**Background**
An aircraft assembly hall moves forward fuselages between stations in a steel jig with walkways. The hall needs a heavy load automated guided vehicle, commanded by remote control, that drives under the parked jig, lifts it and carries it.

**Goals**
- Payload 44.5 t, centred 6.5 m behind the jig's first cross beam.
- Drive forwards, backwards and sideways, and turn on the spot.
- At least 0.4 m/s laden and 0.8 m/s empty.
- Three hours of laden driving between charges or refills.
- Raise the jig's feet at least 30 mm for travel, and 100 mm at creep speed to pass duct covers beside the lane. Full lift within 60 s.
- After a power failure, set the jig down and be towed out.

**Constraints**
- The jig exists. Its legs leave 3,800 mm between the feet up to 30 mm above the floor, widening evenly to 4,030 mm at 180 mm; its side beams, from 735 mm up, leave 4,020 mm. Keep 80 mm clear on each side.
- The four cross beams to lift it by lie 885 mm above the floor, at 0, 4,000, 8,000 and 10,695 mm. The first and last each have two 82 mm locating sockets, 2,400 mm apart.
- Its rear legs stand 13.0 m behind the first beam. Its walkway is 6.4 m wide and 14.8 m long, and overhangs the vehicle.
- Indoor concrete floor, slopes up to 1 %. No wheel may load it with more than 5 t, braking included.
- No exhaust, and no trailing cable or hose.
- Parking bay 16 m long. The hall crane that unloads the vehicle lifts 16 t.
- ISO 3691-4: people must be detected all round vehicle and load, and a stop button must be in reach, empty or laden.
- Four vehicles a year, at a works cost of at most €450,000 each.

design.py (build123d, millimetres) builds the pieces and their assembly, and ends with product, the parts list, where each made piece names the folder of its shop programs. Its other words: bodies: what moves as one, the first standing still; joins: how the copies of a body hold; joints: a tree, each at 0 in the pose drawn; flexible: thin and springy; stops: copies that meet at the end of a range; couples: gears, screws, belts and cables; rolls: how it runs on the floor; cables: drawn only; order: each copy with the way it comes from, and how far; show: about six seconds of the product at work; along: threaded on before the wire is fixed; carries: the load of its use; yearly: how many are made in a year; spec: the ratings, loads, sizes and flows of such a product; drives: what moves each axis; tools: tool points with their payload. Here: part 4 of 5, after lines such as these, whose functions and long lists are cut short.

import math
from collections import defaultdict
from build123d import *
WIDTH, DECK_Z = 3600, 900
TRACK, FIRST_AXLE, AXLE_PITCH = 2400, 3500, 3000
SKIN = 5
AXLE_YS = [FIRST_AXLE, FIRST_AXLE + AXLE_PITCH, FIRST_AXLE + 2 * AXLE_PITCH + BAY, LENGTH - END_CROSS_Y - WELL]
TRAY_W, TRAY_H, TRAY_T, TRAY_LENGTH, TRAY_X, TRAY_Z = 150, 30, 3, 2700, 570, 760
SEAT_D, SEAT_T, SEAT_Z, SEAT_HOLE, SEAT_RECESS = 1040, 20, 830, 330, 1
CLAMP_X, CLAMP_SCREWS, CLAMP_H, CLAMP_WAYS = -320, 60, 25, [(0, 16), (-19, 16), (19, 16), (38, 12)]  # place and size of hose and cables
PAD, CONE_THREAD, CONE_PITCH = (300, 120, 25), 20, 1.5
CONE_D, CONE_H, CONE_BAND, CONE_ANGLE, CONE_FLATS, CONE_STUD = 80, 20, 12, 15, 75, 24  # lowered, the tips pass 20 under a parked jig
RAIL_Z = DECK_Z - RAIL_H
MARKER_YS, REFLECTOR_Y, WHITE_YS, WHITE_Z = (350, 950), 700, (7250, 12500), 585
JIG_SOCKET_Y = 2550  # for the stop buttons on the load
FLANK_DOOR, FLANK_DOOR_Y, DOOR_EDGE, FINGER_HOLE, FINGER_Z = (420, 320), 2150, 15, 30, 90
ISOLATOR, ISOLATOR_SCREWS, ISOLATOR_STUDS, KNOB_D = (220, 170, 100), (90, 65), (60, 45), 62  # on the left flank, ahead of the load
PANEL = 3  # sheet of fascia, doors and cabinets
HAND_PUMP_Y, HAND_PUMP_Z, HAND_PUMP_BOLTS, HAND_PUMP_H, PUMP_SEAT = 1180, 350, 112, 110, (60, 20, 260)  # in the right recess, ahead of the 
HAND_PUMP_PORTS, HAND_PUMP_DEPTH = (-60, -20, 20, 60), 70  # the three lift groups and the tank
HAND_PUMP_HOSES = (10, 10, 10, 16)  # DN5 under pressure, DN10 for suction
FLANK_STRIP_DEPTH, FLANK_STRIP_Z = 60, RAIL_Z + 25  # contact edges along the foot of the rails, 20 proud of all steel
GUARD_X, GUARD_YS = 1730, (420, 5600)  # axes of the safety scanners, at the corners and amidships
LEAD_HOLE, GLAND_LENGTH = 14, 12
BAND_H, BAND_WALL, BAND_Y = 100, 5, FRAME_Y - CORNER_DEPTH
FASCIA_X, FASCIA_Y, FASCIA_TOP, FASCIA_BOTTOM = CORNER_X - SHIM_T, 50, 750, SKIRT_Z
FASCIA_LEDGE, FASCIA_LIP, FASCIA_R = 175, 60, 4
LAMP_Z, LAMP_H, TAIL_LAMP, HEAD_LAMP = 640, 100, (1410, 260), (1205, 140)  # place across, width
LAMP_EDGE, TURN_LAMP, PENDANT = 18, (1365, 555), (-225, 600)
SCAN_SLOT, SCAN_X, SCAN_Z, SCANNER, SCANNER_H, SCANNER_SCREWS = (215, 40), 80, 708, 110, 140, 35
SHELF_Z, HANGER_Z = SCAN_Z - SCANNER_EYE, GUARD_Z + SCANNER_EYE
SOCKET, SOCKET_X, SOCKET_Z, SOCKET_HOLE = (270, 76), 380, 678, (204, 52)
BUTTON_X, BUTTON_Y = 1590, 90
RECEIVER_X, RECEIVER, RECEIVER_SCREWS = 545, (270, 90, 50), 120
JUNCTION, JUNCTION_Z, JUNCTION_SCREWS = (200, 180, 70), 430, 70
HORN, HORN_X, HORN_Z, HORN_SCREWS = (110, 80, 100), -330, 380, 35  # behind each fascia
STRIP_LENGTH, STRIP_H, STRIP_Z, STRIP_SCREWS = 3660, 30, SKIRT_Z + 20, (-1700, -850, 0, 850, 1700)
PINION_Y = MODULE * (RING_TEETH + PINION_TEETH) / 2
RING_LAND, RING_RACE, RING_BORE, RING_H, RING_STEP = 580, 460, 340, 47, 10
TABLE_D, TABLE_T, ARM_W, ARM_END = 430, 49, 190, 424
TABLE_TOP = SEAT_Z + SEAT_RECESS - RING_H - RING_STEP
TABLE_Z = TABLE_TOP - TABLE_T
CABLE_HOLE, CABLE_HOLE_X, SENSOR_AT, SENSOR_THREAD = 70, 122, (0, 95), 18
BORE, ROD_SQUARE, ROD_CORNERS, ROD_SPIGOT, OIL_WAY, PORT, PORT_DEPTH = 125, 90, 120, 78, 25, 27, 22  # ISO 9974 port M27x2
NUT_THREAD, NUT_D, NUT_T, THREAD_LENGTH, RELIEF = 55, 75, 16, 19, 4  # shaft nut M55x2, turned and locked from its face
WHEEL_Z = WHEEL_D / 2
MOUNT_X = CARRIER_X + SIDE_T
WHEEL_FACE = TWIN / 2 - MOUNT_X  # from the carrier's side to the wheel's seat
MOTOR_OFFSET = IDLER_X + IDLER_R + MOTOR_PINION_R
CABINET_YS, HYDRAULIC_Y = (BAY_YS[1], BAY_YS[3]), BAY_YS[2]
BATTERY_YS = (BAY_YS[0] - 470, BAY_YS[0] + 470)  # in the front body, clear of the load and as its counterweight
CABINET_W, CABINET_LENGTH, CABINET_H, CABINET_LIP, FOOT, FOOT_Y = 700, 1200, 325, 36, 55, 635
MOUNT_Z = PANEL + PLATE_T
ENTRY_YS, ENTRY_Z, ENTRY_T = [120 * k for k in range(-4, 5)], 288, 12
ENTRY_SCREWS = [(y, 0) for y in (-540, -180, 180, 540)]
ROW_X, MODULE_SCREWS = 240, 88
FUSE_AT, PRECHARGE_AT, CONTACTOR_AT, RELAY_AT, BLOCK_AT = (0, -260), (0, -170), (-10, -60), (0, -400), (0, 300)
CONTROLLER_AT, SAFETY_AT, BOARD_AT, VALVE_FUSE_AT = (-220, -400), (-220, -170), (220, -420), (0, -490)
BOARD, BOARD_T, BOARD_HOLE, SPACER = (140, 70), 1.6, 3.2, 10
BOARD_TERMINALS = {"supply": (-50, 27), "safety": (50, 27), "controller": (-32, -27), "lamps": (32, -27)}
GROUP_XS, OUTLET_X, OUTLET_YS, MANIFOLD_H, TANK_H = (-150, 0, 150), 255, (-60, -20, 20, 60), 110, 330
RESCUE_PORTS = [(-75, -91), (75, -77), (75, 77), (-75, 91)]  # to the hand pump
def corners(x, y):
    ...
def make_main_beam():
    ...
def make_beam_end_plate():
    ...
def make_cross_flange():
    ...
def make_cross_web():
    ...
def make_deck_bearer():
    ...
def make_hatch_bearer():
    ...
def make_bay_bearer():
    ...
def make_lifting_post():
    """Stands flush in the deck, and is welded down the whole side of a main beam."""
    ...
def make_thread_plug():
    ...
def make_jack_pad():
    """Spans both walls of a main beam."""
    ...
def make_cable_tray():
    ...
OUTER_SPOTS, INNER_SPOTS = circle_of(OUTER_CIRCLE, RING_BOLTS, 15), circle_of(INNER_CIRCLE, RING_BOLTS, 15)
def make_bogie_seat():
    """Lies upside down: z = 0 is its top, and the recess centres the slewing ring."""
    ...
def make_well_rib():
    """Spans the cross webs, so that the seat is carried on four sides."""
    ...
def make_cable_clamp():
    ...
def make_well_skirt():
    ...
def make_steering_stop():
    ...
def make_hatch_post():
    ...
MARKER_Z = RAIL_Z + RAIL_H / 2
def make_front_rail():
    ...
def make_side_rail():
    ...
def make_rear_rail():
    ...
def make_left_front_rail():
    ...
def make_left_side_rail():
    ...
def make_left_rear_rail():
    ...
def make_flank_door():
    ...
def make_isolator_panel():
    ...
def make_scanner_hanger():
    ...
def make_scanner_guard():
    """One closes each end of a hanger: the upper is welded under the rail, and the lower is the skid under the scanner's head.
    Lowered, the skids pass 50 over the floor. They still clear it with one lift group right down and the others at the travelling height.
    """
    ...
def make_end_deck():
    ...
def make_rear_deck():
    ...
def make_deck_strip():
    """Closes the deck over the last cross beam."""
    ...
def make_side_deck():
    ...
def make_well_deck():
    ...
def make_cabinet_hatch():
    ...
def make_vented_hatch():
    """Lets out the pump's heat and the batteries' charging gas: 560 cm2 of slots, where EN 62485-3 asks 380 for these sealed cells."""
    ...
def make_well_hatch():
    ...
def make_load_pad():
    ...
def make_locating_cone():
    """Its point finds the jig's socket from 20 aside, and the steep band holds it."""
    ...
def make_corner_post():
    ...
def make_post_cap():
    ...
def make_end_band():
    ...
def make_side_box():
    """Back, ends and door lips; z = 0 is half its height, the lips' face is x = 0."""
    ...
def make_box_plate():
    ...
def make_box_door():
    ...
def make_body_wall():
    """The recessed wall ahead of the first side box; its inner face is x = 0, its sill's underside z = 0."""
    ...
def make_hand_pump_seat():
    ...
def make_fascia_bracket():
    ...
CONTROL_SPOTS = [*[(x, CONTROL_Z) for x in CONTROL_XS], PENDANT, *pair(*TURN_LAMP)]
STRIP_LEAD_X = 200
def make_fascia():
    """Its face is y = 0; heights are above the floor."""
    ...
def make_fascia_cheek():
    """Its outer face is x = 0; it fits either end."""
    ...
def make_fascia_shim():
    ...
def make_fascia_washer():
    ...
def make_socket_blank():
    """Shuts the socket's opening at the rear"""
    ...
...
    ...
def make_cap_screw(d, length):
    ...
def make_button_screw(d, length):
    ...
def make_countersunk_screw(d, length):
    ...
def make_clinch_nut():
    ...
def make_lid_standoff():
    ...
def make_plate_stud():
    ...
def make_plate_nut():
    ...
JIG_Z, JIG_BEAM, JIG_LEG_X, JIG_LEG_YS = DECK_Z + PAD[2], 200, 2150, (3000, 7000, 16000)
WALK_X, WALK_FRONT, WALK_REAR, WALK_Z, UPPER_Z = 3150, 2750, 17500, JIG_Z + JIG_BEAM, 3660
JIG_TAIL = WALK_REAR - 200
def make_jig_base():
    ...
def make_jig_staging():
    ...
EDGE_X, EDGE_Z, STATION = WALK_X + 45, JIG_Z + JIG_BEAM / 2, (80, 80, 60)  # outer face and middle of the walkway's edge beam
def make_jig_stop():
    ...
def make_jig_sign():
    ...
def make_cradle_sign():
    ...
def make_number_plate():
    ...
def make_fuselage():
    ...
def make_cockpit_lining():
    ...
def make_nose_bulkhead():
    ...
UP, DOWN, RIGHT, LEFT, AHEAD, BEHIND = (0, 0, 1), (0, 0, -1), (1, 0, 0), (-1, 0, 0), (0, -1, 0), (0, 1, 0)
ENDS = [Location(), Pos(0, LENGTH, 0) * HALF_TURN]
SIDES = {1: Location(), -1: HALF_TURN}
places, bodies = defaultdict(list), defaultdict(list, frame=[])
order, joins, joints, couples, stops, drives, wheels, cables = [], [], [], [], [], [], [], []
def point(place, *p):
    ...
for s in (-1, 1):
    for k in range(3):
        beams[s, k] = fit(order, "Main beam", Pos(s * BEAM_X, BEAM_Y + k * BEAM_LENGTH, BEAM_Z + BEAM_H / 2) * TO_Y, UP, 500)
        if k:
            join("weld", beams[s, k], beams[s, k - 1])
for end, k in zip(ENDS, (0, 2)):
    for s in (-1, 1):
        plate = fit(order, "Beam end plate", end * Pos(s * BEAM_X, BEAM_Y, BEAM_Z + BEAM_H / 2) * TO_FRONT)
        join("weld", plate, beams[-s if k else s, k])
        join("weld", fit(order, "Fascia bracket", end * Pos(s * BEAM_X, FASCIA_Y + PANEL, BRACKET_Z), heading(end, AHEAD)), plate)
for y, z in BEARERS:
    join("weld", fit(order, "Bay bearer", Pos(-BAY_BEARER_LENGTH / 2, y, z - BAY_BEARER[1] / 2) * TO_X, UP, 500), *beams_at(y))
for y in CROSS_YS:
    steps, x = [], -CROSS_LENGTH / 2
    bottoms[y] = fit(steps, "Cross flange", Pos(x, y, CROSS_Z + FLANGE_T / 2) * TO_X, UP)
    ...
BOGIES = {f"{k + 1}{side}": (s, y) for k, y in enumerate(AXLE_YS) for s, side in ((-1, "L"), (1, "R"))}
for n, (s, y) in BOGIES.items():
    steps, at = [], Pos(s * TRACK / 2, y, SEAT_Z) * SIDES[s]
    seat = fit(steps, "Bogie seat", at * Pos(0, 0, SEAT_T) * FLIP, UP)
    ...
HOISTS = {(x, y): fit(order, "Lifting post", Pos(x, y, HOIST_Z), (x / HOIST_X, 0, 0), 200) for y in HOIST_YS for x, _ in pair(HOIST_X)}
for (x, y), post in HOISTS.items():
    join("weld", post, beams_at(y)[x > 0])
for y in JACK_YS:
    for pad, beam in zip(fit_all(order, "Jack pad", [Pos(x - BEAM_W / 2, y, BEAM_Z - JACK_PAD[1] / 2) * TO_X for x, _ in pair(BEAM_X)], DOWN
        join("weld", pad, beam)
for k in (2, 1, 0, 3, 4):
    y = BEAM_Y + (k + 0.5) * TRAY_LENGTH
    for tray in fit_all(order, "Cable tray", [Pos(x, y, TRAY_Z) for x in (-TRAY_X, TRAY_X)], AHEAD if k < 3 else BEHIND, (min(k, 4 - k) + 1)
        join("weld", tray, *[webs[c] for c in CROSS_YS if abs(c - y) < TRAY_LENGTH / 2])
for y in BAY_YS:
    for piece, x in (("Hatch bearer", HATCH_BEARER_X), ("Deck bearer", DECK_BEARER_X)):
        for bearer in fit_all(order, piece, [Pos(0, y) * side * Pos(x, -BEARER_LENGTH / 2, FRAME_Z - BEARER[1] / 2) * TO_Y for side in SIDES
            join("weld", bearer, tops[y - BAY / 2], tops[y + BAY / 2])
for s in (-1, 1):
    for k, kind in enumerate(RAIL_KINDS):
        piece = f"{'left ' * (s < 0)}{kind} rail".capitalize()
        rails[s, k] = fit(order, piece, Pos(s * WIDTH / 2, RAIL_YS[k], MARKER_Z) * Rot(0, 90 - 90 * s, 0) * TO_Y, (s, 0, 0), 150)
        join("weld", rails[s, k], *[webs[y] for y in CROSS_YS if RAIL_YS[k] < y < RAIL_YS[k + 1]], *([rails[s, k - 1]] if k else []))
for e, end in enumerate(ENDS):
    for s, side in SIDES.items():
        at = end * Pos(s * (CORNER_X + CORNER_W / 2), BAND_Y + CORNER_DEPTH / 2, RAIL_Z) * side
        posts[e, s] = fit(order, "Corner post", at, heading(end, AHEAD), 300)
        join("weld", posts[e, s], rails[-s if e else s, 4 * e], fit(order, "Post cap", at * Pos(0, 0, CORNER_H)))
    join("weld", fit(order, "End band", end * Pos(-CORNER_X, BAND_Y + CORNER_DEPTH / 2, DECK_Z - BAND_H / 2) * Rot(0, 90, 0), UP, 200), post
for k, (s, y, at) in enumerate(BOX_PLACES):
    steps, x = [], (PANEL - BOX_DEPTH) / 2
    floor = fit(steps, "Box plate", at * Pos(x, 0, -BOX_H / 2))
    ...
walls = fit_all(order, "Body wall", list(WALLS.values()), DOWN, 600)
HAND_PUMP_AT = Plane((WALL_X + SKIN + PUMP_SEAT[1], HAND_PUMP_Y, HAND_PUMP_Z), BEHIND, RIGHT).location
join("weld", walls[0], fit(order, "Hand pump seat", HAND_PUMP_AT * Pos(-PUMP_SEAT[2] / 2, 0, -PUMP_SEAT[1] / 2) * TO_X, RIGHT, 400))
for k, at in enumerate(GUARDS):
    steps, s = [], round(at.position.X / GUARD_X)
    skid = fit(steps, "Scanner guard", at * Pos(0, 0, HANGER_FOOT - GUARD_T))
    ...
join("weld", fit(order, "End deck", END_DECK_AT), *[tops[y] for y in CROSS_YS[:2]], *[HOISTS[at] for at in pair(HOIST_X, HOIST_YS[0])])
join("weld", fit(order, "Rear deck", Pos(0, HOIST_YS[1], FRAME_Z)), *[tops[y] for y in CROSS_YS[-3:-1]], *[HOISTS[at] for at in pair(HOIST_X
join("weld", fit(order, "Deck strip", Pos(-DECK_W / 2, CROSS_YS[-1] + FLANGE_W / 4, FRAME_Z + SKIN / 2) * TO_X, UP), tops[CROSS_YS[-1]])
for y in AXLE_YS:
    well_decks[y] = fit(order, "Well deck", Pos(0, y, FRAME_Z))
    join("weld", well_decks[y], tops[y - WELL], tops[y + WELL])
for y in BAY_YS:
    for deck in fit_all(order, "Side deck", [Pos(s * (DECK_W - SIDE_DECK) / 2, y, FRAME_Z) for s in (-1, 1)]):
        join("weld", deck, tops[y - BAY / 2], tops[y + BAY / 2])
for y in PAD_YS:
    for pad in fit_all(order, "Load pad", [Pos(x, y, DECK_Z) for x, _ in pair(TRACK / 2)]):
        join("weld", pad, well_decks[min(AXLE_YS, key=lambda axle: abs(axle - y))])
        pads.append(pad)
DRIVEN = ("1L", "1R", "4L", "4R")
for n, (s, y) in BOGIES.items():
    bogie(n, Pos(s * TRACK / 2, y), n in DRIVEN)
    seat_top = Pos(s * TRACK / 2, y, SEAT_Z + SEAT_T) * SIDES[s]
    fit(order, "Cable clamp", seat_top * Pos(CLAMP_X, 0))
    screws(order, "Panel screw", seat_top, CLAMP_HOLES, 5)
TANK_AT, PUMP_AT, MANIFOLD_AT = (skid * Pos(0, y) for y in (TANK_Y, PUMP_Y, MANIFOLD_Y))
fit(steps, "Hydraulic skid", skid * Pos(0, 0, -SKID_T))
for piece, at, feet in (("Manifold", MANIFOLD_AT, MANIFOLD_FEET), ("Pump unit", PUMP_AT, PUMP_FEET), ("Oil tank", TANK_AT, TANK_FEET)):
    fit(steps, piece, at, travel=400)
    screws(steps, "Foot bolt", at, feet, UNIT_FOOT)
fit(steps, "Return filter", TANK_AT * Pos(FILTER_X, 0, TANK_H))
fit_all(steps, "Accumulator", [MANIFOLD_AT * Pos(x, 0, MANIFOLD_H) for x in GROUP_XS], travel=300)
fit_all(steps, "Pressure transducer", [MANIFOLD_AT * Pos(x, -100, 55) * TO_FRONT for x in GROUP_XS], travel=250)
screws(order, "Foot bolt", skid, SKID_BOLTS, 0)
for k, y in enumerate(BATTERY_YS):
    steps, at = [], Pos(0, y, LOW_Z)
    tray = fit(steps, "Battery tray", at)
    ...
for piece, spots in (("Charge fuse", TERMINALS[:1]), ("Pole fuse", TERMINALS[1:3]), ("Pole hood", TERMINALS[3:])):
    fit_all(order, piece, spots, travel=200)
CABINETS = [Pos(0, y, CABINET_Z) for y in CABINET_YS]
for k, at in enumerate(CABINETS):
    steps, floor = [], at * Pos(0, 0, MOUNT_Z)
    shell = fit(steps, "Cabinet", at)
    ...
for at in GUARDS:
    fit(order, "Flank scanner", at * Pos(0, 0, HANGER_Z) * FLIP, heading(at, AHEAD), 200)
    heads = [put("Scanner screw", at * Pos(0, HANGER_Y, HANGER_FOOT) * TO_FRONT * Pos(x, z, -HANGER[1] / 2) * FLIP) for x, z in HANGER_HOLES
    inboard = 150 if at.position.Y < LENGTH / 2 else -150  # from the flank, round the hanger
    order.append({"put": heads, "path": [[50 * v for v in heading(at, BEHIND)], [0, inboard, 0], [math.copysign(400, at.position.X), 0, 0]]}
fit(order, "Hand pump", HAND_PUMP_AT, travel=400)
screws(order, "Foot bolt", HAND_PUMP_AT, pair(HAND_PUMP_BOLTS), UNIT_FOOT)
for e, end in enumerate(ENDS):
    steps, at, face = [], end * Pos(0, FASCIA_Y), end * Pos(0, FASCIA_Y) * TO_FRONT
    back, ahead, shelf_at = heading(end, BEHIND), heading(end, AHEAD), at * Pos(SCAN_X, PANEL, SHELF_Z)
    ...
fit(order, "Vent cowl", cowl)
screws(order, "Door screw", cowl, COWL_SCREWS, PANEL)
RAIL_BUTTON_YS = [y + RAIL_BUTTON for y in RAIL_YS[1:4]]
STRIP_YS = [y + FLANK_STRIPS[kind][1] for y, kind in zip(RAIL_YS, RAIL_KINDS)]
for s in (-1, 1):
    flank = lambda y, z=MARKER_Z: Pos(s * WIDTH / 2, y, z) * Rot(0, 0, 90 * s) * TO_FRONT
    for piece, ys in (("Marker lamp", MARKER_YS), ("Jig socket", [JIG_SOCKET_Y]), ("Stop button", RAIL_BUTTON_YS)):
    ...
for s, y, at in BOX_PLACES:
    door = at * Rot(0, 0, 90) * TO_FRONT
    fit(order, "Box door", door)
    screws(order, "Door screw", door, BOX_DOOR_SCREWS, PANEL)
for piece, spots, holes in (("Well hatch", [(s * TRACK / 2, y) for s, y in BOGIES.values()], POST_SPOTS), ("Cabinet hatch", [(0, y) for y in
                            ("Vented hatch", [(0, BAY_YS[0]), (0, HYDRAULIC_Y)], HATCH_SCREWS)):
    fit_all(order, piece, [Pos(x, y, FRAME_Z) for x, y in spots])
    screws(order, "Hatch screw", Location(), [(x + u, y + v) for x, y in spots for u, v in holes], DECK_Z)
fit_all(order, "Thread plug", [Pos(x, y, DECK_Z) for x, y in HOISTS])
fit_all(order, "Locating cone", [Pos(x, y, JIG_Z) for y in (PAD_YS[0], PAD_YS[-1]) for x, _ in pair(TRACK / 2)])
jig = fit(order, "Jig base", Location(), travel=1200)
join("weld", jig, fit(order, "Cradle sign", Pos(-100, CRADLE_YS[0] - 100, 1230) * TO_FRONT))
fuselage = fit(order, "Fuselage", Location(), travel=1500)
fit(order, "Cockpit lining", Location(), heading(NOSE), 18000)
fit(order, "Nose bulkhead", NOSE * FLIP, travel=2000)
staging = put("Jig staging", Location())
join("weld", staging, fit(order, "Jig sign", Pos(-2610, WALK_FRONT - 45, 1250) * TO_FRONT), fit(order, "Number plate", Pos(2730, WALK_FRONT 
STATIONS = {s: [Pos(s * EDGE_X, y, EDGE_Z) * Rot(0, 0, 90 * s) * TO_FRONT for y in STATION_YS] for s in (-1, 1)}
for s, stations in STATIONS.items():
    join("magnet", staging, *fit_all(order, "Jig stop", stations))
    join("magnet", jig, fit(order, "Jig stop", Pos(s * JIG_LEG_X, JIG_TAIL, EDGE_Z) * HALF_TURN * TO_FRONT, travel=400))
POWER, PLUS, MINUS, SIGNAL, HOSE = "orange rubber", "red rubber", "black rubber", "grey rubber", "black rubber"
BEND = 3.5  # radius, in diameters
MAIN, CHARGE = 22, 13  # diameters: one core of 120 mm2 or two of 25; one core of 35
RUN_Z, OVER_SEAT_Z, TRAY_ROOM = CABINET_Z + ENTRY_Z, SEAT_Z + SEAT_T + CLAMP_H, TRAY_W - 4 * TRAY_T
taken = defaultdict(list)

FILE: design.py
def lay(d, finish, *stations):
    """A cable through its corners, each (x, y, z) on the frame or (x, y, z, body)."""
    spots, on = [Vector(*s[:3]) for s in stations], [(*s[3:], "frame")[0] for s in stations]
    ways = [(b - a).normalized() for a, b in zip(spots, spots[1:])]
    through = [(on[0], spots[0], ways[0])]
    for body, p, a, b in zip(on[1:], spots[1:], ways, ways[1:]):
        lead = BEND * d * math.tan(math.radians(a.get_angle(b)) / 2)
        through += [(body, p - a * lead, a), (body, p + b * lead, b)]
    through.append((on[-1], spots[-1], ways[-1]))
    through = [q for k, q in enumerate(through) if not k or (q[1] - through[k - 1][1]).length > 2]
    cables.append({"d": d, "finish": finish, "through": [[body, [round(v, 1) for v in p], [round(v, 3) for v in way]] for body, p, way in through]})


def along(place, *corners, body="frame"):
    return [(*point(place, *corner), body) for corner in corners]


def in_tray(s, d, y0, y1, z1=RUN_Z):
    """The corners of a run in the first lane of a tray that is free between two stations; a second layer lies on the first."""
    low, high = sorted((y0, y1))
    layer, u = next((k, u) for k in (0, 1) for u in range(TRAY_ROOM - d + 1) if all(b < low or a > high or u >= v + w or u + d <= v for a, b, v, w in taken[s, k]))
    taken[s, layer].append((low - MAIN, high + MAIN, u, d))
    x, z, way = s * (TRAY_X + u + (d - TRAY_ROOM) / 2), TRAY_Z + TRAY_T + layer * MAIN + d / 2, math.copysign(1, y1 - y0)
    return [(x, y0, RUN_Z), (x, y0 + 130 * way, RUN_Z), (x, y0 + 260 * way, z), (x, y1 - 340 * way, z), (x, y1 - 140 * way, z1), (x, y1, z1)]


def arch(d, finish, a, b):
    """From one upright terminal to another."""
    z = max(a[2], b[2]) + BEND * d + 3
    lay(d, finish, a, (*a[:2], z), (*b[:2], z), b)


def terminal(k, spot, x, y, h):
    """The top of a socket on the module at spot, in cabinet k."""
    s = -1 if spot[0] == -ROW_X else 1
    return point(CABINETS[k], spot[0] + s * x, spot[1] + s * y, MOUNT_Z + h + 15)


def socket(k, spot, which):
    return terminal(k, spot, *DRIVE_SOCKETS[which][:2], DRIVE_H)


def on_board(k, name):
    return terminal(k, BOARD_AT, *BOARD_TERMINALS[name], SPACER + BOARD_T - 15)


def leave(k, d, start, s, entry, y1, z1=RUN_Z):
    """Up from a terminal, out of cabinet k by a grommet, and along the tray to y1."""
    y = CABINET_YS[k] + ENTRY_YS[entry]
    across = [(s * (CABINET_W / 2 - 45), y, RUN_Z)] if abs(start[1] - y) > 1 else []
    return [start, (*start[:2], RUN_Z), *across, *in_tray(s, d, y, y1, z1)]


def coiled(at, r, a0, a1, z0, z1, body):
    """Corners of a slack coil round a bogie's cylinder."""
    return along(at, *[(r * math.cos(math.radians(a0 + (a1 - a0) * k / 4)), r * math.sin(math.radians(a0 + (a1 - a0) * k / 4)), z0 + (z1 - z0) * k / 4) for k in range(5)], body=body)


# ---------------------------------------------------------------- to the bogies: through the clamp on the seat, down through the slewing ring and the turntable
for n, (s, y) in BOGIES.items():
    k, table, carrier = int(y > AXLE_YS[1]), f"turntable {n}", f"carrier {n}"
    at = Pos(s * TRACK / 2, y)
    out, well = at * SIDES[s], SEAT_HOLE / 2 + 30  # +x of out points away from the trays

    def into_well(d, finish, entry, lane_y, x, v, *below):
        start = leave(k, d, socket(k, (s * ROW_X, ENTRY_YS[entry]), 0), s, entry, y + s * lane_y, OVER_SEAT_Z)
        lay(d, finish, *start, *along(out, (-well, lane_y, OVER_SEAT_Z)), *along(out, (x, v, OVER_SEAT_Z), body=table), *below)

    if n in DRIVEN:
        for entry, side, r in ((8, 1, 145), (7, -1, 170)):
            x, v, plug = CABLE_HOLE_X - 8, CLAMP_WAYS[1][0] * side, (side * (MOUNT_X + TRACTION_PLUG[2]), side * MOTOR_OFFSET)
            coil = coiled(out, r, -45 * side, -215 * side, TABLE_Z - 110, TABLE_Z - 170, table)
            into_well(16, POWER, entry, v, x, v, *along(out, (x, v, TABLE_Z - 80), body=table), *coil, *along(out, (*plug, TABLE_Z - 220), (*plug, WHEEL_Z + TRACTION_PLUG[1]), body=carrier))
    (power_x, z), (sensor_x, _) = [(-s * u, TABLE_Z + v) for u, v in STEER_PLUGS]
    plug_y, x = STEER_PLUG_Y - PINION_Y, CABLE_HOLE_X + 20
    into_well(12, POWER, 5 + (n in DRIVEN), CLAMP_WAYS[3][0], x, 0, *along(at, (s * x, 0, TABLE_Z - 50), (s * 200, -100, TABLE_Z - 70), (power_x, -190, z + 90), (power_x, -190, z), (power_x, plug_y, z), body=table))
    top, x = TABLE_TOP + 18, -s * CABLE_HOLE_X
    lay(5, SIGNAL, *along(at, (*SENSOR_AT, top), (*SENSOR_AT, top + 30), (x, 0, top + 30), (x, 0, TABLE_Z - 40), (sensor_x, -225, TABLE_Z - 60), (sensor_x, -225, z), (sensor_x, plug_y, z), body=table))
    outlet = point(MANIFOLD_AT, s * OUTLET_X, OUTLET_YS[AXLE_YS.index(y)], MANIFOLD_H + 25)
    lay(16, HOSE, outlet, (*outlet[:2], RUN_Z), *in_tray(s, 16, outlet[1], y, OVER_SEAT_Z), *along(at, (0, 0, OVER_SEAT_Z)), *along(at, (0, 0, TABLE_TOP + 34), body=table))

# ---------------------------------------------------------------- batteries and cabinets
stud = lambda k, spot, which: terminal(k, spot, *STUDS[which][:2], SWITCHGEAR_H)
on_coil = lambda k, spot: terminal(k, spot, *COIL[:2], SWITCHGEAR_H)
on_block = lambda k, x, y: terminal(k, BLOCK_AT, x, y, BLOCK_H)
on_controller = lambda k, name: terminal(k, CONTROLLER_AT, *CONTROLLER_SOCKETS[name][:2], CONTROLLER_H)
on_safety = lambda k, name: terminal(k, SAFETY_AT, *SAFETY_SOCKETS[name][:2], CONTROLLER_H)


def pole(k, s, tap, way=None):
    """Where a cable leaves the hood on a tap of battery k: outward, unless a way is given."""
    return tuple(Vector(s * POLE_X, BATTERY_YS[k] + tap * POLE_Y, RUN_Z) + Vector(way or (s, 0, 0)).normalized() * FUSE_D / 2)


for tap in (0, 1):  # the links between the batteries
    way = Vector(pole(1, -1, tap - 1, UP)) - Vector(pole(0, 1, tap, UP))
    lay(MAIN, PLUS, pole(0, 1, tap, tuple(way)), pole(1, -1, tap - 1, tuple(-way)))
CONVERTER_AT, PUMP_DRIVE_AT = (-ROW_X, ENTRY_YS[4]), (ROW_X, ENTRY_YS[4])
for k, (x, z) in enumerate(((-1300, MARKER_Z + ISOLATOR_STUDS[1]), (-1450, MARKER_Z - ISOLATOR_STUDS[1]))):
    plus, minus = pole(0, -1, 1 - k), pole(1, 1, 1 - k)
    to_isolator = lambda y, side: [(x, y, RUN_Z), *[(u, FLANK_DOOR_Y + side * ISOLATOR_STUDS[0], z) for u in (x, ISOLATOR[2] + 15 - WIDTH / 2)]]
    lay(MAIN, PLUS, plus, *to_isolator(plus[1], -1))
    y = FLANK_DOOR_Y + 300 + 200 * k
    lay(MAIN, PLUS, *leave(k, MAIN, stud(k, CONTACTOR_AT, 0), -1, 3, y), *to_isolator(y, 1))
    lay(MAIN, MINUS, *leave(k, MAIN, on_block(k, *BLOCK_STUDS[0]), 1, 3, minus[1]), minus)
    arch(MAIN, PLUS, stud(k, CONTACTOR_AT, 1), on_block(k, *BLOCK_STUDS[1]))
    for s in (-1, 1):
        row = [(s * ROW_X, y) for y in ENTRY_YS[5:]]
        for spot, tap in zip(row, BLOCK_TAPS[1:]):
            arch(12, POWER, on_block(k, s * BLOCK_TAP_X, tap), socket(k, spot, 1))
        for a, b in zip(row, row[1:]):
            arch(6, SIGNAL, socket(k, a, 3 if s > 0 else 2), socket(k, b, 2 if s > 0 else 3))
    for a, b in ((stud(k, CONTACTOR_AT, 0), stud(k, FUSE_AT, 1)), (stud(k, FUSE_AT, 0), socket(k, CONVERTER_AT, 1)), (stud(k, FUSE_AT, 0), stud(k, PRECHARGE_AT, 0)), (stud(k, PRECHARGE_AT, 1), stud(k, CONTACTOR_AT, 1))):
        arch(6, PLUS, a, b)
    arch(6, MINUS, on_block(k, -BLOCK_TAP_X, BLOCK_TAPS[0]), socket(k, CONVERTER_AT, 2))
    arch(8, SIGNAL, socket(k, CONVERTER_AT, 0), on_board(k, "supply"))
    arch(8, SIGNAL, on_board(k, "controller"), on_controller(k, "board"))
    arch(6, SIGNAL, on_board(k, "safety"), on_safety(k, "supply"))
    arch(6, SIGNAL, on_safety(k, "contactor"), on_coil(k, CONTACTOR_AT))
    arch(6, SIGNAL, on_safety(k, "precharge"), on_coil(k, PRECHARGE_AT))
    arch(6, SIGNAL, on_controller(k, "bus"), on_safety(k, "bus in"))
    arch(6, SIGNAL, on_safety(k, "bus out"), socket(k, (-ROW_X, ENTRY_YS[5]), 3))
    arch(6, SIGNAL, socket(k, (-ROW_X, ENTRY_YS[8]), 2), socket(k, (ROW_X, ENTRY_YS[8]), 3))
    arch(6, SIGNAL, socket(k, (ROW_X, ENTRY_YS[5]), 2), terminal(k, PUMP_DRIVE_AT, *DRIVE_SOCKETS[3][:2], (DRIVE_H, 40)[k]))
for entry, on in ((0, on_controller), (2, on_safety)):
    y, end = CABINET_YS[0] + ENTRY_YS[entry], on(0, "link")
    lay(8, SIGNAL, *leave(1, 8, on(1, "link"), -1, entry, y), (45 - CABINET_W / 2, y, RUN_Z), (*end[:2], RUN_Z), end)

# ---------------------------------------------------------------- hydraulic unit
arch(8, SIGNAL, socket(0, CONVERTER_AT, 3), stud(0, VALVE_FUSE_AT, 0))
arch(8, SIGNAL, stud(0, VALVE_FUSE_AT, 1), stud(0, RELAY_AT, 1))
arch(8, SIGNAL, stud(0, RELAY_AT, 0), on_controller(0, "valve supply"))
arch(6, SIGNAL, on_safety(0, "valve relay"), on_coil(0, RELAY_AT))
arch(MAIN, POWER, on_block(0, BLOCK_TAP_X, BLOCK_TAPS[0]), socket(0, PUMP_DRIVE_AT, 1))
for d, finish, start, s, entry, end in ((MAIN, POWER, socket(0, PUMP_DRIVE_AT, 0), 1, 4, point(PUMP_AT, -60, 0, 230)),
                                        (10, SIGNAL, on_controller(0, "manifold"), -1, 1, point(MANIFOLD_AT, VALVE_BOX_X, -125, MANIFOLD_H))):
    lay(d, finish, *leave(0, d, start, s, entry, end[1]), (*end[:2], RUN_Z), end)
for k, x in enumerate(GROUP_XS):
    lay(5, SIGNAL, *along(MANIFOLD_AT, (x, -155, 55), (x, -195 - 8 * k, 55), (VALVE_BOX_X + 20 - 20 * k, -195 - 8 * k, 55), (VALVE_BOX_X + 20 - 20 * k, -150, 55)))
lay(32, HOSE, point(TANK_AT, 200, -190, PUMP_AXIS), point(PUMP_AT, 200, 70, PUMP_AXIS))
lay(20, HOSE, *along(PUMP_AT, (200, -70, PUMP_AXIS), (200, -120, PUMP_AXIS)), *along(MANIFOLD_AT, (200, 170, 55), (200, 120, 55)))
lay(20, HOSE, *along(MANIFOLD_AT, (FILTER_X, 120, 55), (FILTER_X, 200, 55), (FILTER_X, 200, TANK_H + 30)), point(TANK_AT, FILTER_X, -52, TANK_H + 30))

# ---------------------------------------------------------------- the ends: a harness to each junction box, and a lead from there to each fitting
BOX_BACK, BOX_SIDE, SOCKET_BACK, CONTROL_Y = FASCIA_Y + PANEL + JUNCTION[2], JUNCTION[0] / 2, FASCIA_Y + 55, FASCIA_Y + CONTROL_BACK
for s, finish, start in ((-1, PLUS, pole(0, -1, -1)), (1, MINUS, pole(1, 1, -1))):
    x = SOCKET_X + 40 * s
    lay(CHARGE, finish, start, *in_tray(s, CHARGE, start[1], 520), (x - 30, 520, RUN_Z), (x - 30, 520, 540), (x, 180, 540), (x, 180, SOCKET_Z), (x, SOCKET_BACK, SOCKET_Z))


def to_scanner(s, x, y, z):
    """Down inside the rail, under it ahead of the hanger, and to the scanner at y."""
    near, low = y - 100, HANGER_Z + 100
    return [(s * x, near, z), (s * x, near, low), (s * GUARD_X, near, low), (s * GUARD_X, y, low), (s * GUARD_X, y, HANGER_Z)]


for k, end in enumerate(ENDS):
    for d, start, entry, x, y, z in ((14, on_safety(k, "stops"), 2, 25, 640, JUNCTION_Z - 30), (12, on_board(k, "lamps"), 0, 0, 600, JUNCTION_Z), (8, on_controller(k, "commands"), 1, -25, 680, JUNCTION_Z - 30)):
        lay(d, SIGNAL, *leave(k, d, start, 1, entry, point(end, 0, y, 0)[1]), *along(end, (x, y, RUN_Z), (x, y, z), (x, BOX_BACK, z)))

    def from_side(s, j, y, z, *last):
        x, low = s * (BOX_SIDE + 70 + 9 * j), JUNCTION_Z + 60 - 25 * j
        lay(6, SIGNAL, *along(end, (s * BOX_SIDE, y, low), (x, y, low), (x, y, z), *last))

    def from_back(x, y, z, *last):
        lay(6, SIGNAL, *along(end, (x, BOX_BACK, JUNCTION_Z + 60), (x, y, JUNCTION_Z + 60), (x, y, z), *last))

    for s in (-1, 1):
        for j, (x, y) in enumerate(((TAIL_LAMP[0], BOX_BACK - 10), (HEAD_LAMP[0], BUTTON_Y))):
            from_side(s, j, y, LAMP_Z, (s * x, y, LAMP_Z), (s * x, FASCIA_Y + GLAND_LENGTH, LAMP_Z))
        from_side(s, 2, BUTTON_Y, LAMP_Z - 15, (s * BUTTON_X, BUTTON_Y, LAMP_Z - 15), (s * BUTTON_X, BUTTON_Y, FASCIA_TOP - CONTROL_BACK))
        (x, low), y, z = TURN_LAMP, BOX_BACK - 5, LAMP_Z - 30
        from_side(s, 3, y, z, (s * x, y, z), (s * x, y, low), (s * x, CONTROL_Y, low))
        from_back(s * 92, 205, z, (s * 1560, 205, z), *to_scanner(s, 1560, GUARD_YS[0], z))
    lay(6, SIGNAL, *along(end, *[(x, BUTTON_Y, HORN_Z) for x in (-BOX_SIDE, HORN_X + HORN[0] / 2)]))
    y, z, gap = BAND_Y - RECEIVER[2] / 2, FASCIA_TOP + 25, FASCIA_Y + FASCIA_LEDGE + 12
    from_back(40, gap, z, (RECEIVER_X, gap, z), (RECEIVER_X, y, z), (RECEIVER_X, y, DECK_Z - (BAND_H + RECEIVER[1]) / 2))
    for j, (x, z) in enumerate(CONTROL_SPOTS[:4]):
        y = 190 - 12 * j
        from_back(-20 - 15 * j, y, z, (x, y, z), (x, CONTROL_Y, z))
    from_back(SCAN_X, 220, SHELF_Z + 35, (SCAN_X, FASCIA_Y + PANEL + SHELF_Y + SCANNER / 2, SHELF_Z + 35))
    if k == 0:  # the charging socket's pilot contacts
        from_back(60, 205, SOCKET_Z, (SOCKET_X, 205, SOCKET_Z), (SOCKET_X, SOCKET_BACK, SOCKET_Z))
    y, z = BOX_BACK - 20, STRIP_Z + 70
    lay(6, SIGNAL, *along(end, (60, y, JUNCTION_Z - JUNCTION[1] / 2), (60, y, z), (STRIP_LEAD_X, y, z), (STRIP_LEAD_X, y, STRIP_Z), (STRIP_LEAD_X, FASCIA_Y - 12, STRIP_Z)))

# ---------------------------------------------------------------- the flanks: leads from the front junction box; the long ones lie in the rails
IN_RAIL_Z = RAIL_Z + SKIN + 3
SCANNER_LANE, SOCKET_LANE, BUTTON_LANE, STRIP_LANE = (WIDTH / 2 - 94 + 12 * k for k in range(4))
into_rail = lambda x, y: [(1600, y, MARKER_Z), (1600, y, RAIL_Z + 50), (x, y, RAIL_Z + 50), (x, y + 150, IN_RAIL_Z)]
to_button = lambda y, x=BUTTON_LANE: [(x, y, IN_RAIL_Z), (x, y, MARKER_Z), (WIDTH / 2 - CONTROL_BACK, y, MARKER_Z)]
to_strip = lambda y, way: [(STRIP_LANE, y + way * 120, IN_RAIL_Z), (STRIP_LANE, y + way * 3, FLANK_STRIP_Z), (WIDTH / 2 - GLAND_LENGTH, y + way * 3, FLANK_STRIP_Z)]
leads = [(y, [(WIDTH / 2 - 100, y, MARKER_Z), (WIDTH / 2 - 100, to, MARKER_Z), (WIDTH / 2 - 20, to, MARKER_Z)]) for y, to in zip((450, 700), MARKER_YS)]
leads.append((730, into_rail(STRIP_LANE, 730) + to_strip(STRIP_YS[0], -1)))
leads.append((760, into_rail(BUTTON_LANE, 760) + to_button(RAIL_BUTTON_YS[0] - 4)))
leads.append((790, into_rail(SOCKET_LANE, 790) + to_button(JIG_SOCKET_Y, SOCKET_LANE)))
leads.append((820, into_rail(SCANNER_LANE, 820) + [(SCANNER_LANE, GUARD_YS[1] - 450, IN_RAIL_Z), (1650, GUARD_YS[1] - 250, IN_RAIL_Z), *to_scanner(1, 1650, GUARD_YS[1], IN_RAIL_Z)]))
for s in (-1, 1):
    runs = [[(85, BOX_BACK, z), (85, y, z), (85, y, MARKER_Z), *last] for z, (y, last) in zip(range(JUNCTION_Z + 30, 0, -20), leads)]
    runs += [to_button(a + 4)[::-1] + to_button(b - 4) for a, b in zip(RAIL_BUTTON_YS, RAIL_BUTTON_YS[1:])]
    runs += [to_strip(a, 1)[::-1] + to_strip(b, -1) for a, b in zip(STRIP_YS, STRIP_YS[1:])]
    for run in runs:
        lay(6, SIGNAL, *[(s * u, v, w) for u, v, w in run])

# ---------------------------------------------------------------- hand pump: its hoses come down over the body wall
for (x, y), port, d in zip(RESCUE_PORTS, HAND_PUMP_PORTS, HAND_PUMP_HOSES):
    start, end = point(MANIFOLD_AT, x, y, MANIFOLD_H + 25), point(HAND_PUMP_AT, port, HAND_PUMP_H / 2 + 20, HAND_PUMP_DEPTH / 2)
    lay(d, HOSE, start, (*start[:2], RUN_Z), *in_tray(1, d, start[1], end[1]), (*end[:2], RUN_Z), end)

# ---------------------------------------------------------------- the load's stop buttons: on each side one loop from the flank's socket, clipped under the walkway's edge beam
for s, stations in STATIONS.items():
    z, x = JIG_Z + 1, s * (EDGE_X - 30)
    to_station = lambda at, u: along(at, (u, z - EDGE_Z, -30), (u, z - EDGE_Z, STATION[2] / 2), (u, -STATION[1] / 2, STATION[2] / 2))
    plug = [(s * (WIDTH / 2 + 30), JIG_SOCKET_Y, MARKER_Z), (s * 1950, JIG_SOCKET_Y, MARKER_Z), (s * 1950, WALK_FRONT, z), (x, WALK_FRONT, z)]
    lay(8, SIGNAL, *plug, *to_station(stations[0], -15 * s))
    for a, b in zip(stations, stations[1:]):
        lay(8, SIGNAL, *to_station(a, 15 * s)[::-1], *to_station(b, -15 * s))
    across = [(x, z), (s * (WALK_X - 80), z), (s * (WALK_X - 80), WALK_Z - 4), (s * JIG_LEG_X, WALK_Z - 4), (s * JIG_LEG_X, EDGE_Z + STATION[1] / 2)]  # under the walkway's floor
    lay(8, SIGNAL, *to_station(stations[-1], 15 * s)[::-1], *[(u, JIG_TAIL + STATION[2] / 2, v) for u, v in across])


def copies(piece, shape):
    return [place * shape for place in places[piece]]


if __name__ == "__main__":
    assembly = Compound(children=[
        *copies("Main beam", make_main_beam()),  # Main beam
        *copies("Beam end plate", make_beam_end_plate()),  # Beam end plate
        *copies("Fascia bracket", make_fascia_bracket()),  # Fascia bracket
        *copies("Bay bearer", make_bay_bearer()),  # Bay bearer
        *copies("Cross flange", make_cross_flange()),  # Cross flange
        *copies("Cross web", make_cross_web()),  # Cross web
        *copies("Bogie seat", make_bogie_seat()),  # Bogie seat
        *copies("Hatch post", make_hatch_post()),  # Hatch post
        *copies("Steering stop", make_steering_stop()),  # Steering stop
        *copies("Well skirt", make_well_skirt()),  # Well skirt
        *copies("Well rib", make_well_rib()),  # Well rib
        *copies("Lifting post", make_lifting_post()),  # Lifting post
        *copies("Jack pad", make_jack_pad()),  # Jack pad
        *copies("Cable tray", make_cable_tray()),  # Cable tray
        *copies("Hatch bearer", make_hatch_bearer()),  # Hatch bearer
        *copies("Deck bearer", make_deck_bearer()),  # Deck bearer
        *copies("Front rail", make_front_rail()),  # Front rail
        *copies("Side rail", make_side_rail()),  # Side rail
        *copies("Rear rail", make_rear_rail()),  # Rear rail
        *copies("Left front rail", make_left_front_rail()),  # Left front rail
        *copies("Left side rail", make_left_side_rail()),  # Left side rail
        *copies("Left rear rail", make_left_rear_rail()),  # Left rear rail
        *copies("Corner post", make_corner_post()),  # Corner post
        *copies("Post cap", make_post_cap()),  # Post cap
        *copies("End band", make_end_band()),  # End band
        *copies("Box plate", make_box_plate()),  # Box plate
        *copies("Side box", make_side_box()),  # Side box
        *copies("Body wall", make_body_wall()),  # Body wall

        *copies("Scanner hanger", make_scanner_hanger()),  # Scanner hanger
        *copies("Scanner guard", make_scanner_guard()),  # Scanner guard
        *copies("Hand pump seat", make_hand_pump_seat()),  # Hand pump seat
        *copies("End deck", make_end_deck()),  # End deck
        *copies("Rear deck", make_rear_deck()),  # Rear deck
        *copies("Deck strip", make_deck_strip()),  # Deck strip
        *copies("Well deck", make_well_deck()),  # Well deck
        *copies("Side deck", make_side_deck()),  # Side deck
        *copies("Load pad", make_load_pad()),  # Load pad
        *copies("Barrel", make_barrel()),  # Barrel
        *copies("Barrel base", make_barrel_base()),  # Barrel base
        *copies("Trunnion", make_trunnion()),  # Trunnion
        *copies("Dowel", make_dowel()),  # Dowel
        *copies("Turntable", make_turntable()),  # Turntable
        *copies("Piston rod", make_piston_rod()),  # Piston rod
        *copies("Rod screw", make_cap_screw(20, 70)),  # Rod screw
        *copies("Rod seal", make_o_ring(55, 3)),  # Rod seal
        *copies("Piston", make_piston()),  # Piston
        *copies("Locknut", make_locknut()),  # Locknut
        *copies("Guide band", make_guide_band()),  # Guide band
        *copies("Piston seal", make_piston_seal()),  # Piston seal
        *copies("Burst valve", make_burst_valve()),  # Burst valve
        *copies("Stroke sensor", make_stroke_sensor()),  # Stroke sensor
        *copies("Cable bush", make_cable_bush()),  # Cable bush
        *copies("Ring gear", make_ring_gear()),  # Ring gear
        *copies("Inner ring", make_inner_ring()),  # Inner ring
        *copies("Turntable bolt", make_hex_bolt(16, 70)),  # Turntable bolt
        *copies("Steering gearbox", make_steering_gearbox()),  # Steering gearbox
        *copies("Steering motor", make_steering_motor()),  # Steering motor
        *copies("Steering brake", make_steering_brake()),  # Steering brake
        *copies("Steering encoder", make_steering_encoder()),  # Steering encoder
        *copies("Steering shaft", make_steering_shaft()),  # Steering shaft
        *copies("Steering rotor", make_steering_rotor()),  # Steering rotor
        *copies("Gearbox screw", make_cap_screw(12, 35)),  # Gearbox screw
        *copies("Key", make_key()),  # Key
        *copies("Steering pinion", make_steering_pinion()),  # Steering pinion
        *copies("End washer", make_end_washer()),  # End washer
        *copies("Pinion screw", make_countersunk_screw(12, 30)),  # Pinion screw
        *copies("Torque flange", make_torque_flange()),  # Torque flange
        *copies("Rod wiper", make_rod_wiper()),  # Rod wiper
        *copies("Wiper cover", make_wiper_cover()),  # Wiper cover
        *copies("Wiper screw", make_button_screw(5, 16)),  # Wiper screw
        *copies("Breather", make_breather()),  # Breather
        *copies("Cap screw", make_cap_screw(12, 50)),  # Cap screw
        *copies("Trunnion bush", make_trunnion_bush()),  # Trunnion bush
        *copies("Grease nipple", make_grease_nipple()),  # Grease nipple
        *copies("Carrier side", make_carrier_side()),  # Carrier side
        *copies("Carrier saddle", make_carrier_saddle()),  # Carrier saddle
        *copies("Carrier tie", make_carrier_tie()),  # Carrier tie
        *copies("Trunnion cap", make_trunnion_cap()),  # Trunnion cap
        *copies("Wheel drive case", make_wheel_drive_case()),  # Wheel drive case
        *copies("Traction motor", make_traction_motor()),  # Traction motor
        *copies("Traction brake", make_traction_brake()),  # Traction brake
        *copies("Traction encoder", make_traction_encoder()),  # Traction encoder
        *copies("Wheel drive hub", make_wheel_drive_hub()),  # Wheel drive hub
        *copies("Wheel drive sun", make_wheel_drive_sun()),  # Wheel drive sun
        *copies("Wheel drive idler", make_wheel_drive_idler()),  # Wheel drive idler
        *copies("Traction rotor", make_traction_rotor()),  # Traction rotor
        *copies("Axle screw", make_cap_screw(16, 40)),  # Axle screw
        *copies("Wheel rim", make_wheel_rim()),  # Wheel rim
        *copies("Tyre", make_tyre()),  # Tyre
        *copies("Wheel bolt", make_hex_bolt(16, 45)),  # Wheel bolt
        *copies("Ring bolt", make_hex_bolt(16, 45)),  # Ring bolt
        *copies("Cable clamp", make_cable_clamp()),  # Cable clamp
        *copies("Panel screw", make_button_screw(5, 12)),  # Panel screw
        *copies("Stub axle", make_stub_axle()),  # Stub axle
        *copies("Idle hub", make_idle_hub()),  # Idle hub
        *copies("Bearing cup", make_bearing_cup()),  # Bearing cup
        *copies("Bearing cone", make_bearing_cone()),  # Bearing cone
        *copies("Lip seal", make_lip_seal()),  # Lip seal
        *copies("Hub cap", make_hub_cap()),  # Hub cap
        *copies("Cap seal", make_o_ring(90, 3)),  # Cap seal
        *copies("Hydraulic skid", make_hydraulic_skid()),  # Hydraulic skid
        *copies("Manifold", make_manifold()),  # Manifold
        *copies("Foot bolt", make_hex_bolt(10, 20)),  # Foot bolt
        *copies("Pump unit", make_pump_unit()),  # Pump unit
        *copies("Oil tank", make_oil_tank()),  # Oil tank
        *copies("Return filter", make_return_filter()),  # Return filter
        *copies("Accumulator", make_accumulator()),  # Accumulator
        *copies("Pressure transducer", make_pressure_transducer()),  # Pressure transducer
        *copies("Hand pump", make_hand_pump()),  # Hand pump
        *copies("Battery tray", make_battery_tray()),  # Battery tray
        *copies("Battery tray end", make_battery_tray_end()),  # Battery tray end
        *copies("Battery", make_battery()),  # Battery
        *copies("Pole fuse", make_pole_terminal(FUSE_H)),  # Pole fuse
        *copies("Charge fuse", make_pole_terminal(FUSE_H)),  # Charge fuse
        *copies("Pole hood", make_pole_terminal(HOOD_H)),  # Pole hood
        *copies("Cabinet", make_cabinet()),  # Cabinet
        *copies("Plate stud", make_plate_stud()),  # Plate stud
        *copies("Lid standoff", make_lid_standoff()),  # Lid standoff
        *copies("Cabinet end", make_cabinet_end()),  # Cabinet end
        *copies("Mounting plate", make_mounting_plate()),  # Mounting plate
        *copies("Plate nut", make_plate_nut()),  # Plate nut
        *copies("Converter", make_converter()),  # Converter
        *copies("Steering drive", make_steering_drive()),  # Steering drive
        *copies("Traction drive", make_traction_drive()),  # Traction drive
        *copies("Pump drive", make_pump_drive()),  # Pump drive
        *copies("Isolator", make_isolator()),  # Isolator
        *copies("Control fuse", make_control_fuse()),  # Control fuse
        *copies("Main contactor", make_main_contactor()),  # Main contactor
        *copies("Precharge unit", make_precharge_unit()),  # Precharge unit
        *copies("Valve relay", make_valve_relay()),  # Valve relay
        *copies("Valve fuse", make_control_fuse()),  # Valve fuse
        *copies("Controller", make_controller()),  # Controller
        *copies("Distribution block", make_distribution_block()),  # Distribution block
        *copies("Board spacer", make_board_spacer()),  # Board spacer
        *copies("Interface board", make_interface_board()),  # Interface board
        *copies("Board screw", make_button_screw(3, 6)),  # Board screw
        *copies("Entry strip", make_entry_strip()),  # Entry strip
        *copies("Cabinet gasket", make_cabinet_gasket()),  # Cabinet gasket
        *copies("Cabinet lid", make_cabinet_lid()),  # Cabinet lid
        *copies("Lid handle", make_lid_handle()),  # Lid handle
        *copies("Door screw", make_button_screw(5, 8)),  # Door screw
        *copies("Inclinometer", make_inclinometer()),  # Inclinometer
        *copies("Safety controller", make_safety_controller()),  # Safety controller
        *copies("Fascia", make_fascia()),  # Fascia
        *copies("Fascia cheek", make_fascia_cheek()),  # Fascia cheek
        *copies("Scanner shelf", make_scanner_shelf()),  # Scanner shelf
        *copies("Clinch nut", make_clinch_nut()),  # Clinch nut
        *copies("End scanner", make_end_scanner()),  # End scanner
        *copies("Junction box", make_junction_box()),  # Junction box
        *copies("Horn", make_horn()),  # Horn
        *copies("Bumper strip", make_bumper_strip()),  # Bumper strip
        *copies("Cable gland", make_cable_gland()),  # Cable gland
        *copies("Tail lamp", make_tail_lamp()),  # Tail lamp
        *copies("Head lamp", make_head_lamp()),  # Head lamp
        *copies("Charging socket", make_charging_socket()),  # Charging socket
        *copies("Socket blank", make_socket_blank()),  # Socket blank
        *copies("Pendant socket", make_pendant_socket()),  # Pendant socket
        *copies("Jig socket", make_jig_socket()),  # Jig socket
        *copies("Key switch", make_key_switch()),  # Key switch
        *copies("Panel nut", make_panel_nut()),  # Panel nut
        *copies("Signal lamp", make_signal_lamp()),  # Signal lamp
        *copies("Start button", make_start_button()),  # Start button
        *copies("Stop button", make_stop_button()),  # Stop button
        *copies("Fascia shim", make_fascia_shim()),  # Fascia shim
        *copies("Fascia washer", make_fascia_washer()),  # Fascia washer
        *copies("Fascia screw", make_button_screw(8, 20)),  # Fascia screw
        *copies("Red reflector", make_red_reflector()),  # Red reflector
        *copies("Amber reflector", make_amber_reflector()),  # Amber reflector
        *copies("Radio receiver", make_radio_receiver()),  # Radio receiver
        *copies("Vent cowl", make_vent_cowl()),  # Vent cowl
        *copies("Marker lamp", make_marker_lamp()),  # Marker lamp
        *copies("Flank reflector", make_flank_reflector()),  # Flank reflector
        *copies("White reflector", make_white_reflector()),  # White reflector
        *copies("Flank door", make_flank_door()),  # Flank door
        *copies("Isolator panel", make_isolator_panel()),  # Isolator panel
        *copies("Flank strip", make_flank_strip("side")),  # Flank strip
        *copies("Front flank strip", make_flank_strip("front")),  # Front flank strip
        *copies("Rear flank strip", make_flank_strip("rear")),  # Rear flank strip
        *copies("Flank scanner", make_flank_scanner()),  # Flank scanner
        *copies("Scanner screw", make_button_screw(5, 30)),  # Scanner screw
        *copies("Box door", make_box_door()),  # Box door
        *copies("Well hatch", make_well_hatch()),  # Well hatch
        *copies("Hatch screw", make_countersunk_screw(6, 12)),  # Hatch screw
        *copies("Cabinet hatch", make_cabinet_hatch()),  # Cabinet hatch
        *copies("Vented hatch", make_vented_hatch()),  # Vented hatch
        *copies("Thread plug", make_thread_plug()),  # Thread plug
        *copies("Locating cone", make_locating_cone()),  # Locating cone
        *copies("Jig base", make_jig_base()),  # Jig base
        *copies("Fuselage", make_fuselage()),  # Fuselage
        *copies("Cockpit lining", make_cockpit_lining()),  # Cockpit lining
        *copies("Nose bulkhead", make_nose_bulkhead()),  # Nose bulkhead
        *copies("Jig staging", make_jig_staging()),  # Jig staging
        *copies("Jig sign", make_jig_sign()),  # Jig sign
        *copies("Cradle sign", make_cradle_sign()),  # Cradle sign
        *copies("Number plate", make_number_plate()),  # Number plate
        *copies("Jig stop", make_jig_stop()),  # Jig stop
    ])

S355, S235, WHITE, GREY, BLACK = "structural steel S355", "mild steel S235", "#ecebe0 paint", "#3c4044 paint", "black plastic"


def made(material, finish, *names, **more):
    return {name: {"folder": name.lower().replace(" ", "_"), "material": material, "finish": finish, **more} for name in names}


def bought(name, finish, material, kg, *threads):
    return {"bought": name, "finish": finish, "material": material, "grams": round(kg * 1000), **({"threads": list(threads)} if threads else {})}


def load(name, finish, material, kg):
    return {**bought(name, finish, material, kg), "prop": True}


def thread(male, d, pitch, start, end):
    return {"male": male, "d": d, "pitch": pitch, "from": list(start), "to": list(end)}


def tapped(d, pitch, spots, z0, z1):
    return [thread(False, d, pitch, (x, y, z0), (x, y, z1)) for x, y in spots]


def stem(d, pitch, z0, z1):
    return thread(True, d, pitch, (0, 0, z0), (0, 0, z1))


SLEWING = "four-point ball slewing ring, sealed, outer teeth module 5 z120"
GEARMOTOR = "servo gearmotor 80 V 1 kW 3000 rpm with holding brake, absolute encoder and planetary gearbox 200:1"
WHEEL_DRIVE = "wheel drive: motor 80 V 2 kW 1500 to 3000 rpm with 20 Nm brake, encoder, spur stage and planetary hub reducer 63:1 with a disconnect cap for towing"
TAPER = "tapered roller bearing 32012 X, 60 x 95 x 23"
PIVOT = {n: round(math.degrees(math.atan((y - sum(AXLE_YS) / 4) / (s * TRACK / 2)))) for n, (s, y) in BOGIES.items()}  # steering angles for turning on the spot
CONTROL_STEM = stem(CONTROL_THREAD, 1, 0, -14)

product = {
    "name": "Self-propelled lifting transporter, 44.5 t",
    "yearly": 4,
    "pieces": {
        **made(S355, WHITE, "Main beam", "Beam end plate", "Bay bearer", "Cross flange", "Cross web", "Bogie seat", "Hatch post", "Steering stop", "Well skirt", "Well rib", "Hatch bearer", "Deck bearer",
               "Front rail", "Side rail", "Rear rail", "Left front rail", "Left side rail", "Left rear rail", "Corner post", "Post cap", "End band", "End deck", "Rear deck", "Deck strip",
               "Well deck", "Side deck", "Well hatch", "Cabinet hatch", "Vented hatch", "Lifting post", "Jack pad", "Scanner hanger", "Scanner guard", "Hand pump seat"),
        **made(S355, WHITE, "Load pad", threads=tapped(CONE_THREAD, CONE_PITCH, [(0, 0)], PAD[2], 0)),
        **made(S235, WHITE, "Fascia bracket", "Cable tray", "Side box", "Box plate", "Box door", "Body wall", "Flank door", "Isolator panel"),
        **made(S235, "#e2dfc6 paint", "Fascia", "Fascia cheek", "Scanner shelf", "Socket blank"),
        **made(S235, "#27323c paint", "Vent cowl"),
        **made(S235, GREY, "Battery tray", "Battery tray end", "Hydraulic skid"),
        **made(S235, "#c5c7c4 paint", "Cabinet", "Cabinet end", "Cabinet lid"),
        **made("foam", "black rubber", "Cabinet gasket"),
        **made("aluminium 5052-H32", "aluminium", "Mounting plate"),
        **made("alloy steel 42CrMo4", "blackened steel", "Locating cone", threads=[stem(CONE_THREAD, CONE_PITCH, -RELIEF, -CONE_STUD)]),
        **made(S355, GREY, "Turntable", "Barrel", "Barrel base", "Trunnion", "Carrier side", "Carrier saddle", "Carrier tie", "Trunnion cap"),
        **made("alloy steel 42CrMo4", "chrome", "Piston rod"),
        **made("rubber NBR", "black rubber", "Rod wiper"),
        **made(S235, "zinc steel", "Wiper cover", "Fascia shim"),
        **made("steel C45", "steel", "Piston"),
        **made("steel C45", "zinc steel", "End washer", "Hub cap"),
        **made("steel C45", WHITE, "Idle hub"),
        **made("alloy steel 42CrMo4", "blackened steel", "Stub axle", "Steering pinion"),
        **made("phosphor bronze", "bronze", "Torque flange", "Trunnion bush"),
        **made("ductile iron", WHITE, "Wheel rim"),
        **made("FR4", "green", "Interface board"),
        "Ring gear": bought(SLEWING, "steel", "alloy steel 42CrMo4", 40, *tapped(16, 2, OUTER_SPOTS, 0, -32)),
        "Inner ring": bought(SLEWING, "blackened steel", "alloy steel 42CrMo4", 28, *tapped(16, 2, INNER_SPOTS, -RING_H - RING_STEP, 32 - RING_H - RING_STEP)),
        "Steering gearbox": bought(GEARMOTOR, "#c8321e paint", "steel", 13),
        "Steering shaft": bought(GEARMOTOR, "steel", "alloy steel 42CrMo4", 4.3, *tapped(12, 1.75, [(0, 0)], SHAFT_END, SHAFT_END - 26)),
        "Steering motor": bought(GEARMOTOR, "black paint", "aluminium", 4.5),
        "Steering rotor": bought(GEARMOTOR, "copper", "steel", 2),
        "Steering brake": bought(GEARMOTOR, GREY, "steel", 1.8),
        "Steering encoder": bought(GEARMOTOR, BLACK, "aluminium", 0.3),
        "Wheel drive case": bought(WHEEL_DRIVE, GREY, "ductile iron", 28),
        "Wheel drive sun": bought(WHEEL_DRIVE, "steel", "case-hardening steel 16MnCr5", 5),
        "Wheel drive idler": bought(WHEEL_DRIVE, "steel", "case-hardening steel 16MnCr5", 1.7),
        "Wheel drive hub": bought(WHEEL_DRIVE, WHITE, "ductile iron", 20, *tapped(16, 2, WHEEL_SPOTS, WHEEL_FACE, HUB_BACK)),
        "Traction motor": bought(WHEEL_DRIVE, "#23457a paint", "aluminium", 13),
        "Traction rotor": bought(WHEEL_DRIVE, "copper", "steel", 6),
        "Traction brake": bought(WHEEL_DRIVE, "black paint", "steel", 3.2),
        "Traction encoder": bought(WHEEL_DRIVE, BLACK, "aluminium", 0.3),
        "Tyre": bought("polyurethane press-on tyre 400/160-270 on a steel band, 4,000 kg", "#1c1c1c plastic", "polyurethane on steel", 21),
        "Bearing cone": bought(TAPER, "steel", "bearing steel 100Cr6", 0.42),
        "Bearing cup": bought(TAPER, "steel", "bearing steel 100Cr6", 0.18),
        "Lip seal": bought("radial shaft seal DIN 3760 75 x 95 x 10", "black rubber", "rubber NBR", 0.05),
        "Locknut": bought("shaft nut M55x2, turned by a face spanner and locked by four axial set screws", "steel", "steel", 0.23, *tapped(NUT_THREAD, 2, [(0, 0)], 0, NUT_T)),
        "Key": bought("parallel key DIN 6885 A 12 x 8 x 63", "steel", "steel C45", 0.045),
        "Dowel": bought("hardened dowel pin ISO 8734 12 m6 x 40", "steel", "bearing steel 100Cr6", 0.035),
        "Grease nipple": bought("grease nipple DIN 71412 A M6x1", "zinc steel", "steel", 0.003, stem(6, 1, 0, -5.5)),
        "Breather": bought("breather filter of sintered bronze, 40 micron, M8", "bronze", "brass", 0.008, stem(8, 1.25, 0, -7)),
        "Guide band": {**bought("piston guide strip of fabric composite 25 x 1.55, cut for a 125 bore", "#7a4a24 plastic", "phenolic laminate", 0.02), "flexible": True},
        "Piston seal": bought("piston U-seal for a groove 125 x 110 x 12.5", "#1f7fb5 plastic", "TPU", 0.02),
        "Rod seal": {"bought": "ORING 55x3", "material": "rubber NBR"},
        "Cap seal": {"bought": "ORING 90x3", "material": "rubber NBR"},
        "Burst valve": bought("hose-burst valve M27x2 with face seal and swivel, 250 bar", "zinc steel", "steel", 0.25, stem(PORT, 2, 0, -16)),
        "Stroke sensor": bought("laser distance sensor M18, 24 V, 30 to 500 mm", "chrome", "brass", 0.08, stem(SENSOR_THREAD, 1, TABLE_T, -5)),
        "Oil tank": bought("hydraulic oil tank 60 L with filler and breather, filled", "#23457a paint", "steel", 75, *tapped(PORT, 2, [(FILTER_X, 0)], TANK_H, TANK_H - 20)),
        "Return filter": bought("return filter 10 micron, 60 L/min", "#d8b21c paint", "aluminium", 1.5, stem(PORT, 2, 0, -16)),
        "Pump unit": bought("gear pump 30 L/min on an 80 V 5 kW motor", "black paint", "aluminium", 48),
        "Manifold": bought("valve manifold for three lift groups, 24 V proportional and seat valves, relief 100 bar", "aluminium", "aluminium", 38, *tapped(PORT, 2, [(x, 0) for x in GROUP_XS], MANIFOLD_H, MANIFOLD_H - 20),
                           *[thread(False, 14, 1.5, (x, -100, 55), (x, -84, 55)) for x in GROUP_XS]),
        "Hand pump": bought("emergency hand pump 12 cm3 a stroke, 100 bar, with its lever and three lockable cocks, each with a lowering throttle", "black paint", "steel", 9),
        "Accumulator": bought("diaphragm accumulator 1.4 L, 210 bar", "black paint", "steel", 5.5, stem(PORT, 2, 0, -16)),
        "Pressure transducer": bought("pressure transducer 0 to 160 bar, 24 V, M14x1.5", "steel", "stainless steel 304", 0.12, stem(14, 1.5, 0, -12)),
        "Battery": bought("sealed gel lead traction battery 40 V 620 Ah, 20 cells with insulated connectors", "#2f6f3a plastic", "lead", 760, *tapped(10, 1.5, POLES, POLE_H, POLE_H - 20)),
        "Pole fuse": bought("battery terminal fuse 400 A 96 V on an M10 stud, with insulating hood", "#c0281e plastic", "PA6-GF30 V0", 0.25, stem(10, 1.5, 0, -15)),
        "Charge fuse": bought("battery terminal fuse 125 A 96 V on an M10 stud, with insulating hood", "#c0281e plastic", "PA6-GF30 V0", 0.2, stem(10, 1.5, 0, -15)),
        "Pole hood": bought("insulated battery pole screw M10 with its hood", BLACK, "PA6-GF30 V0", 0.08, stem(10, 1.5, 0, -15)),
        "Traction drive": bought("motor controller 80 V 70 A with brake output, encoder input, safe torque off and CAN", "aluminium", "aluminium", 2.6),
        "Steering drive": bought("servo controller 80 V 35 A with brake output, encoder and sensor inputs, safe torque off and CAN", "aluminium", "aluminium", 1.8),
        "Pump drive": bought("pump motor controller 80 V 120 A with CAN", "aluminium", "aluminium", 3),
        "Converter": bought("DC/DC converter 80 V to 24 V 600 W, short-circuit-proof", "#23457a paint", "aluminium", 2.4),
        "Inclinometer": bought("two-axis inclinometer 24 V, CAN", "#d8781c plastic", "PA6", 0.4),
        "Isolator": bought("two-pole battery isolator switch 96 V 2 x 400 A, lockable, panel mounting", "#c0281e plastic", "PA6-GF30 V0", 3.2, *tapped(5, 0.8, corners(*ISOLATOR_SCREWS), 0, -12)),
        "Control fuse": bought("fuse 16 A 96 V in its holder", "white plastic", "PA6-GF30 V0", 0.3),
        "Main contactor": bought("main contactor 96 V 400 A with mirror contact, coil 24 V 12 W", BLACK, "PA6-GF30 V0", 1.9),
        "Precharge unit": bought("precharge relay with its 22 ohm resistor, 96 V, coil 24 V 2 W", "aluminium", "aluminium", 0.4),
        "Valve relay": bought("safety relay with two force-guided contacts in series, 24 V 10 A, and feedback contact", "#e0c010 plastic", "PC V0", 0.35),
        "Valve fuse": bought("quick-acting fuse 10 A 32 V in its holder", "white plastic", "PA6-GF30 V0", 0.3),
        "Distribution block": bought("fused two-pole distribution block 96 V 400 A, ten ways", "#8a8d90 plastic", "PA6-GF30 V0", 4.2),
        "Controller": bought("vehicle logic controller 24 V 15 W with separately fed valve outputs and three CAN ports", "#d8781c paint", "aluminium", 1.8),
        "Safety controller": bought("two-channel safety controller PL e, 24 V 12 W, with inputs for scanners, contact edges and reset, safe outputs and CAN", "#e0c010 plastic", "PC V0", 1.2),
        "Board spacer": bought("hexagon spacer M3 x 10, male and female", "brass", "brass", 0.002, stem(3, 0.5, 0, -5), *tapped(3, 0.5, [(0, 0)], SPACER, SPACER - 7)),
        "Entry strip": bought("cable entry strip IP54 with its gasket, brass inserts and nine sealing cable grips", BLACK, "PA6", 0.5, *tapped(5, 0.8, ENTRY_SCREWS, 0, ENTRY_T - 1.5)),
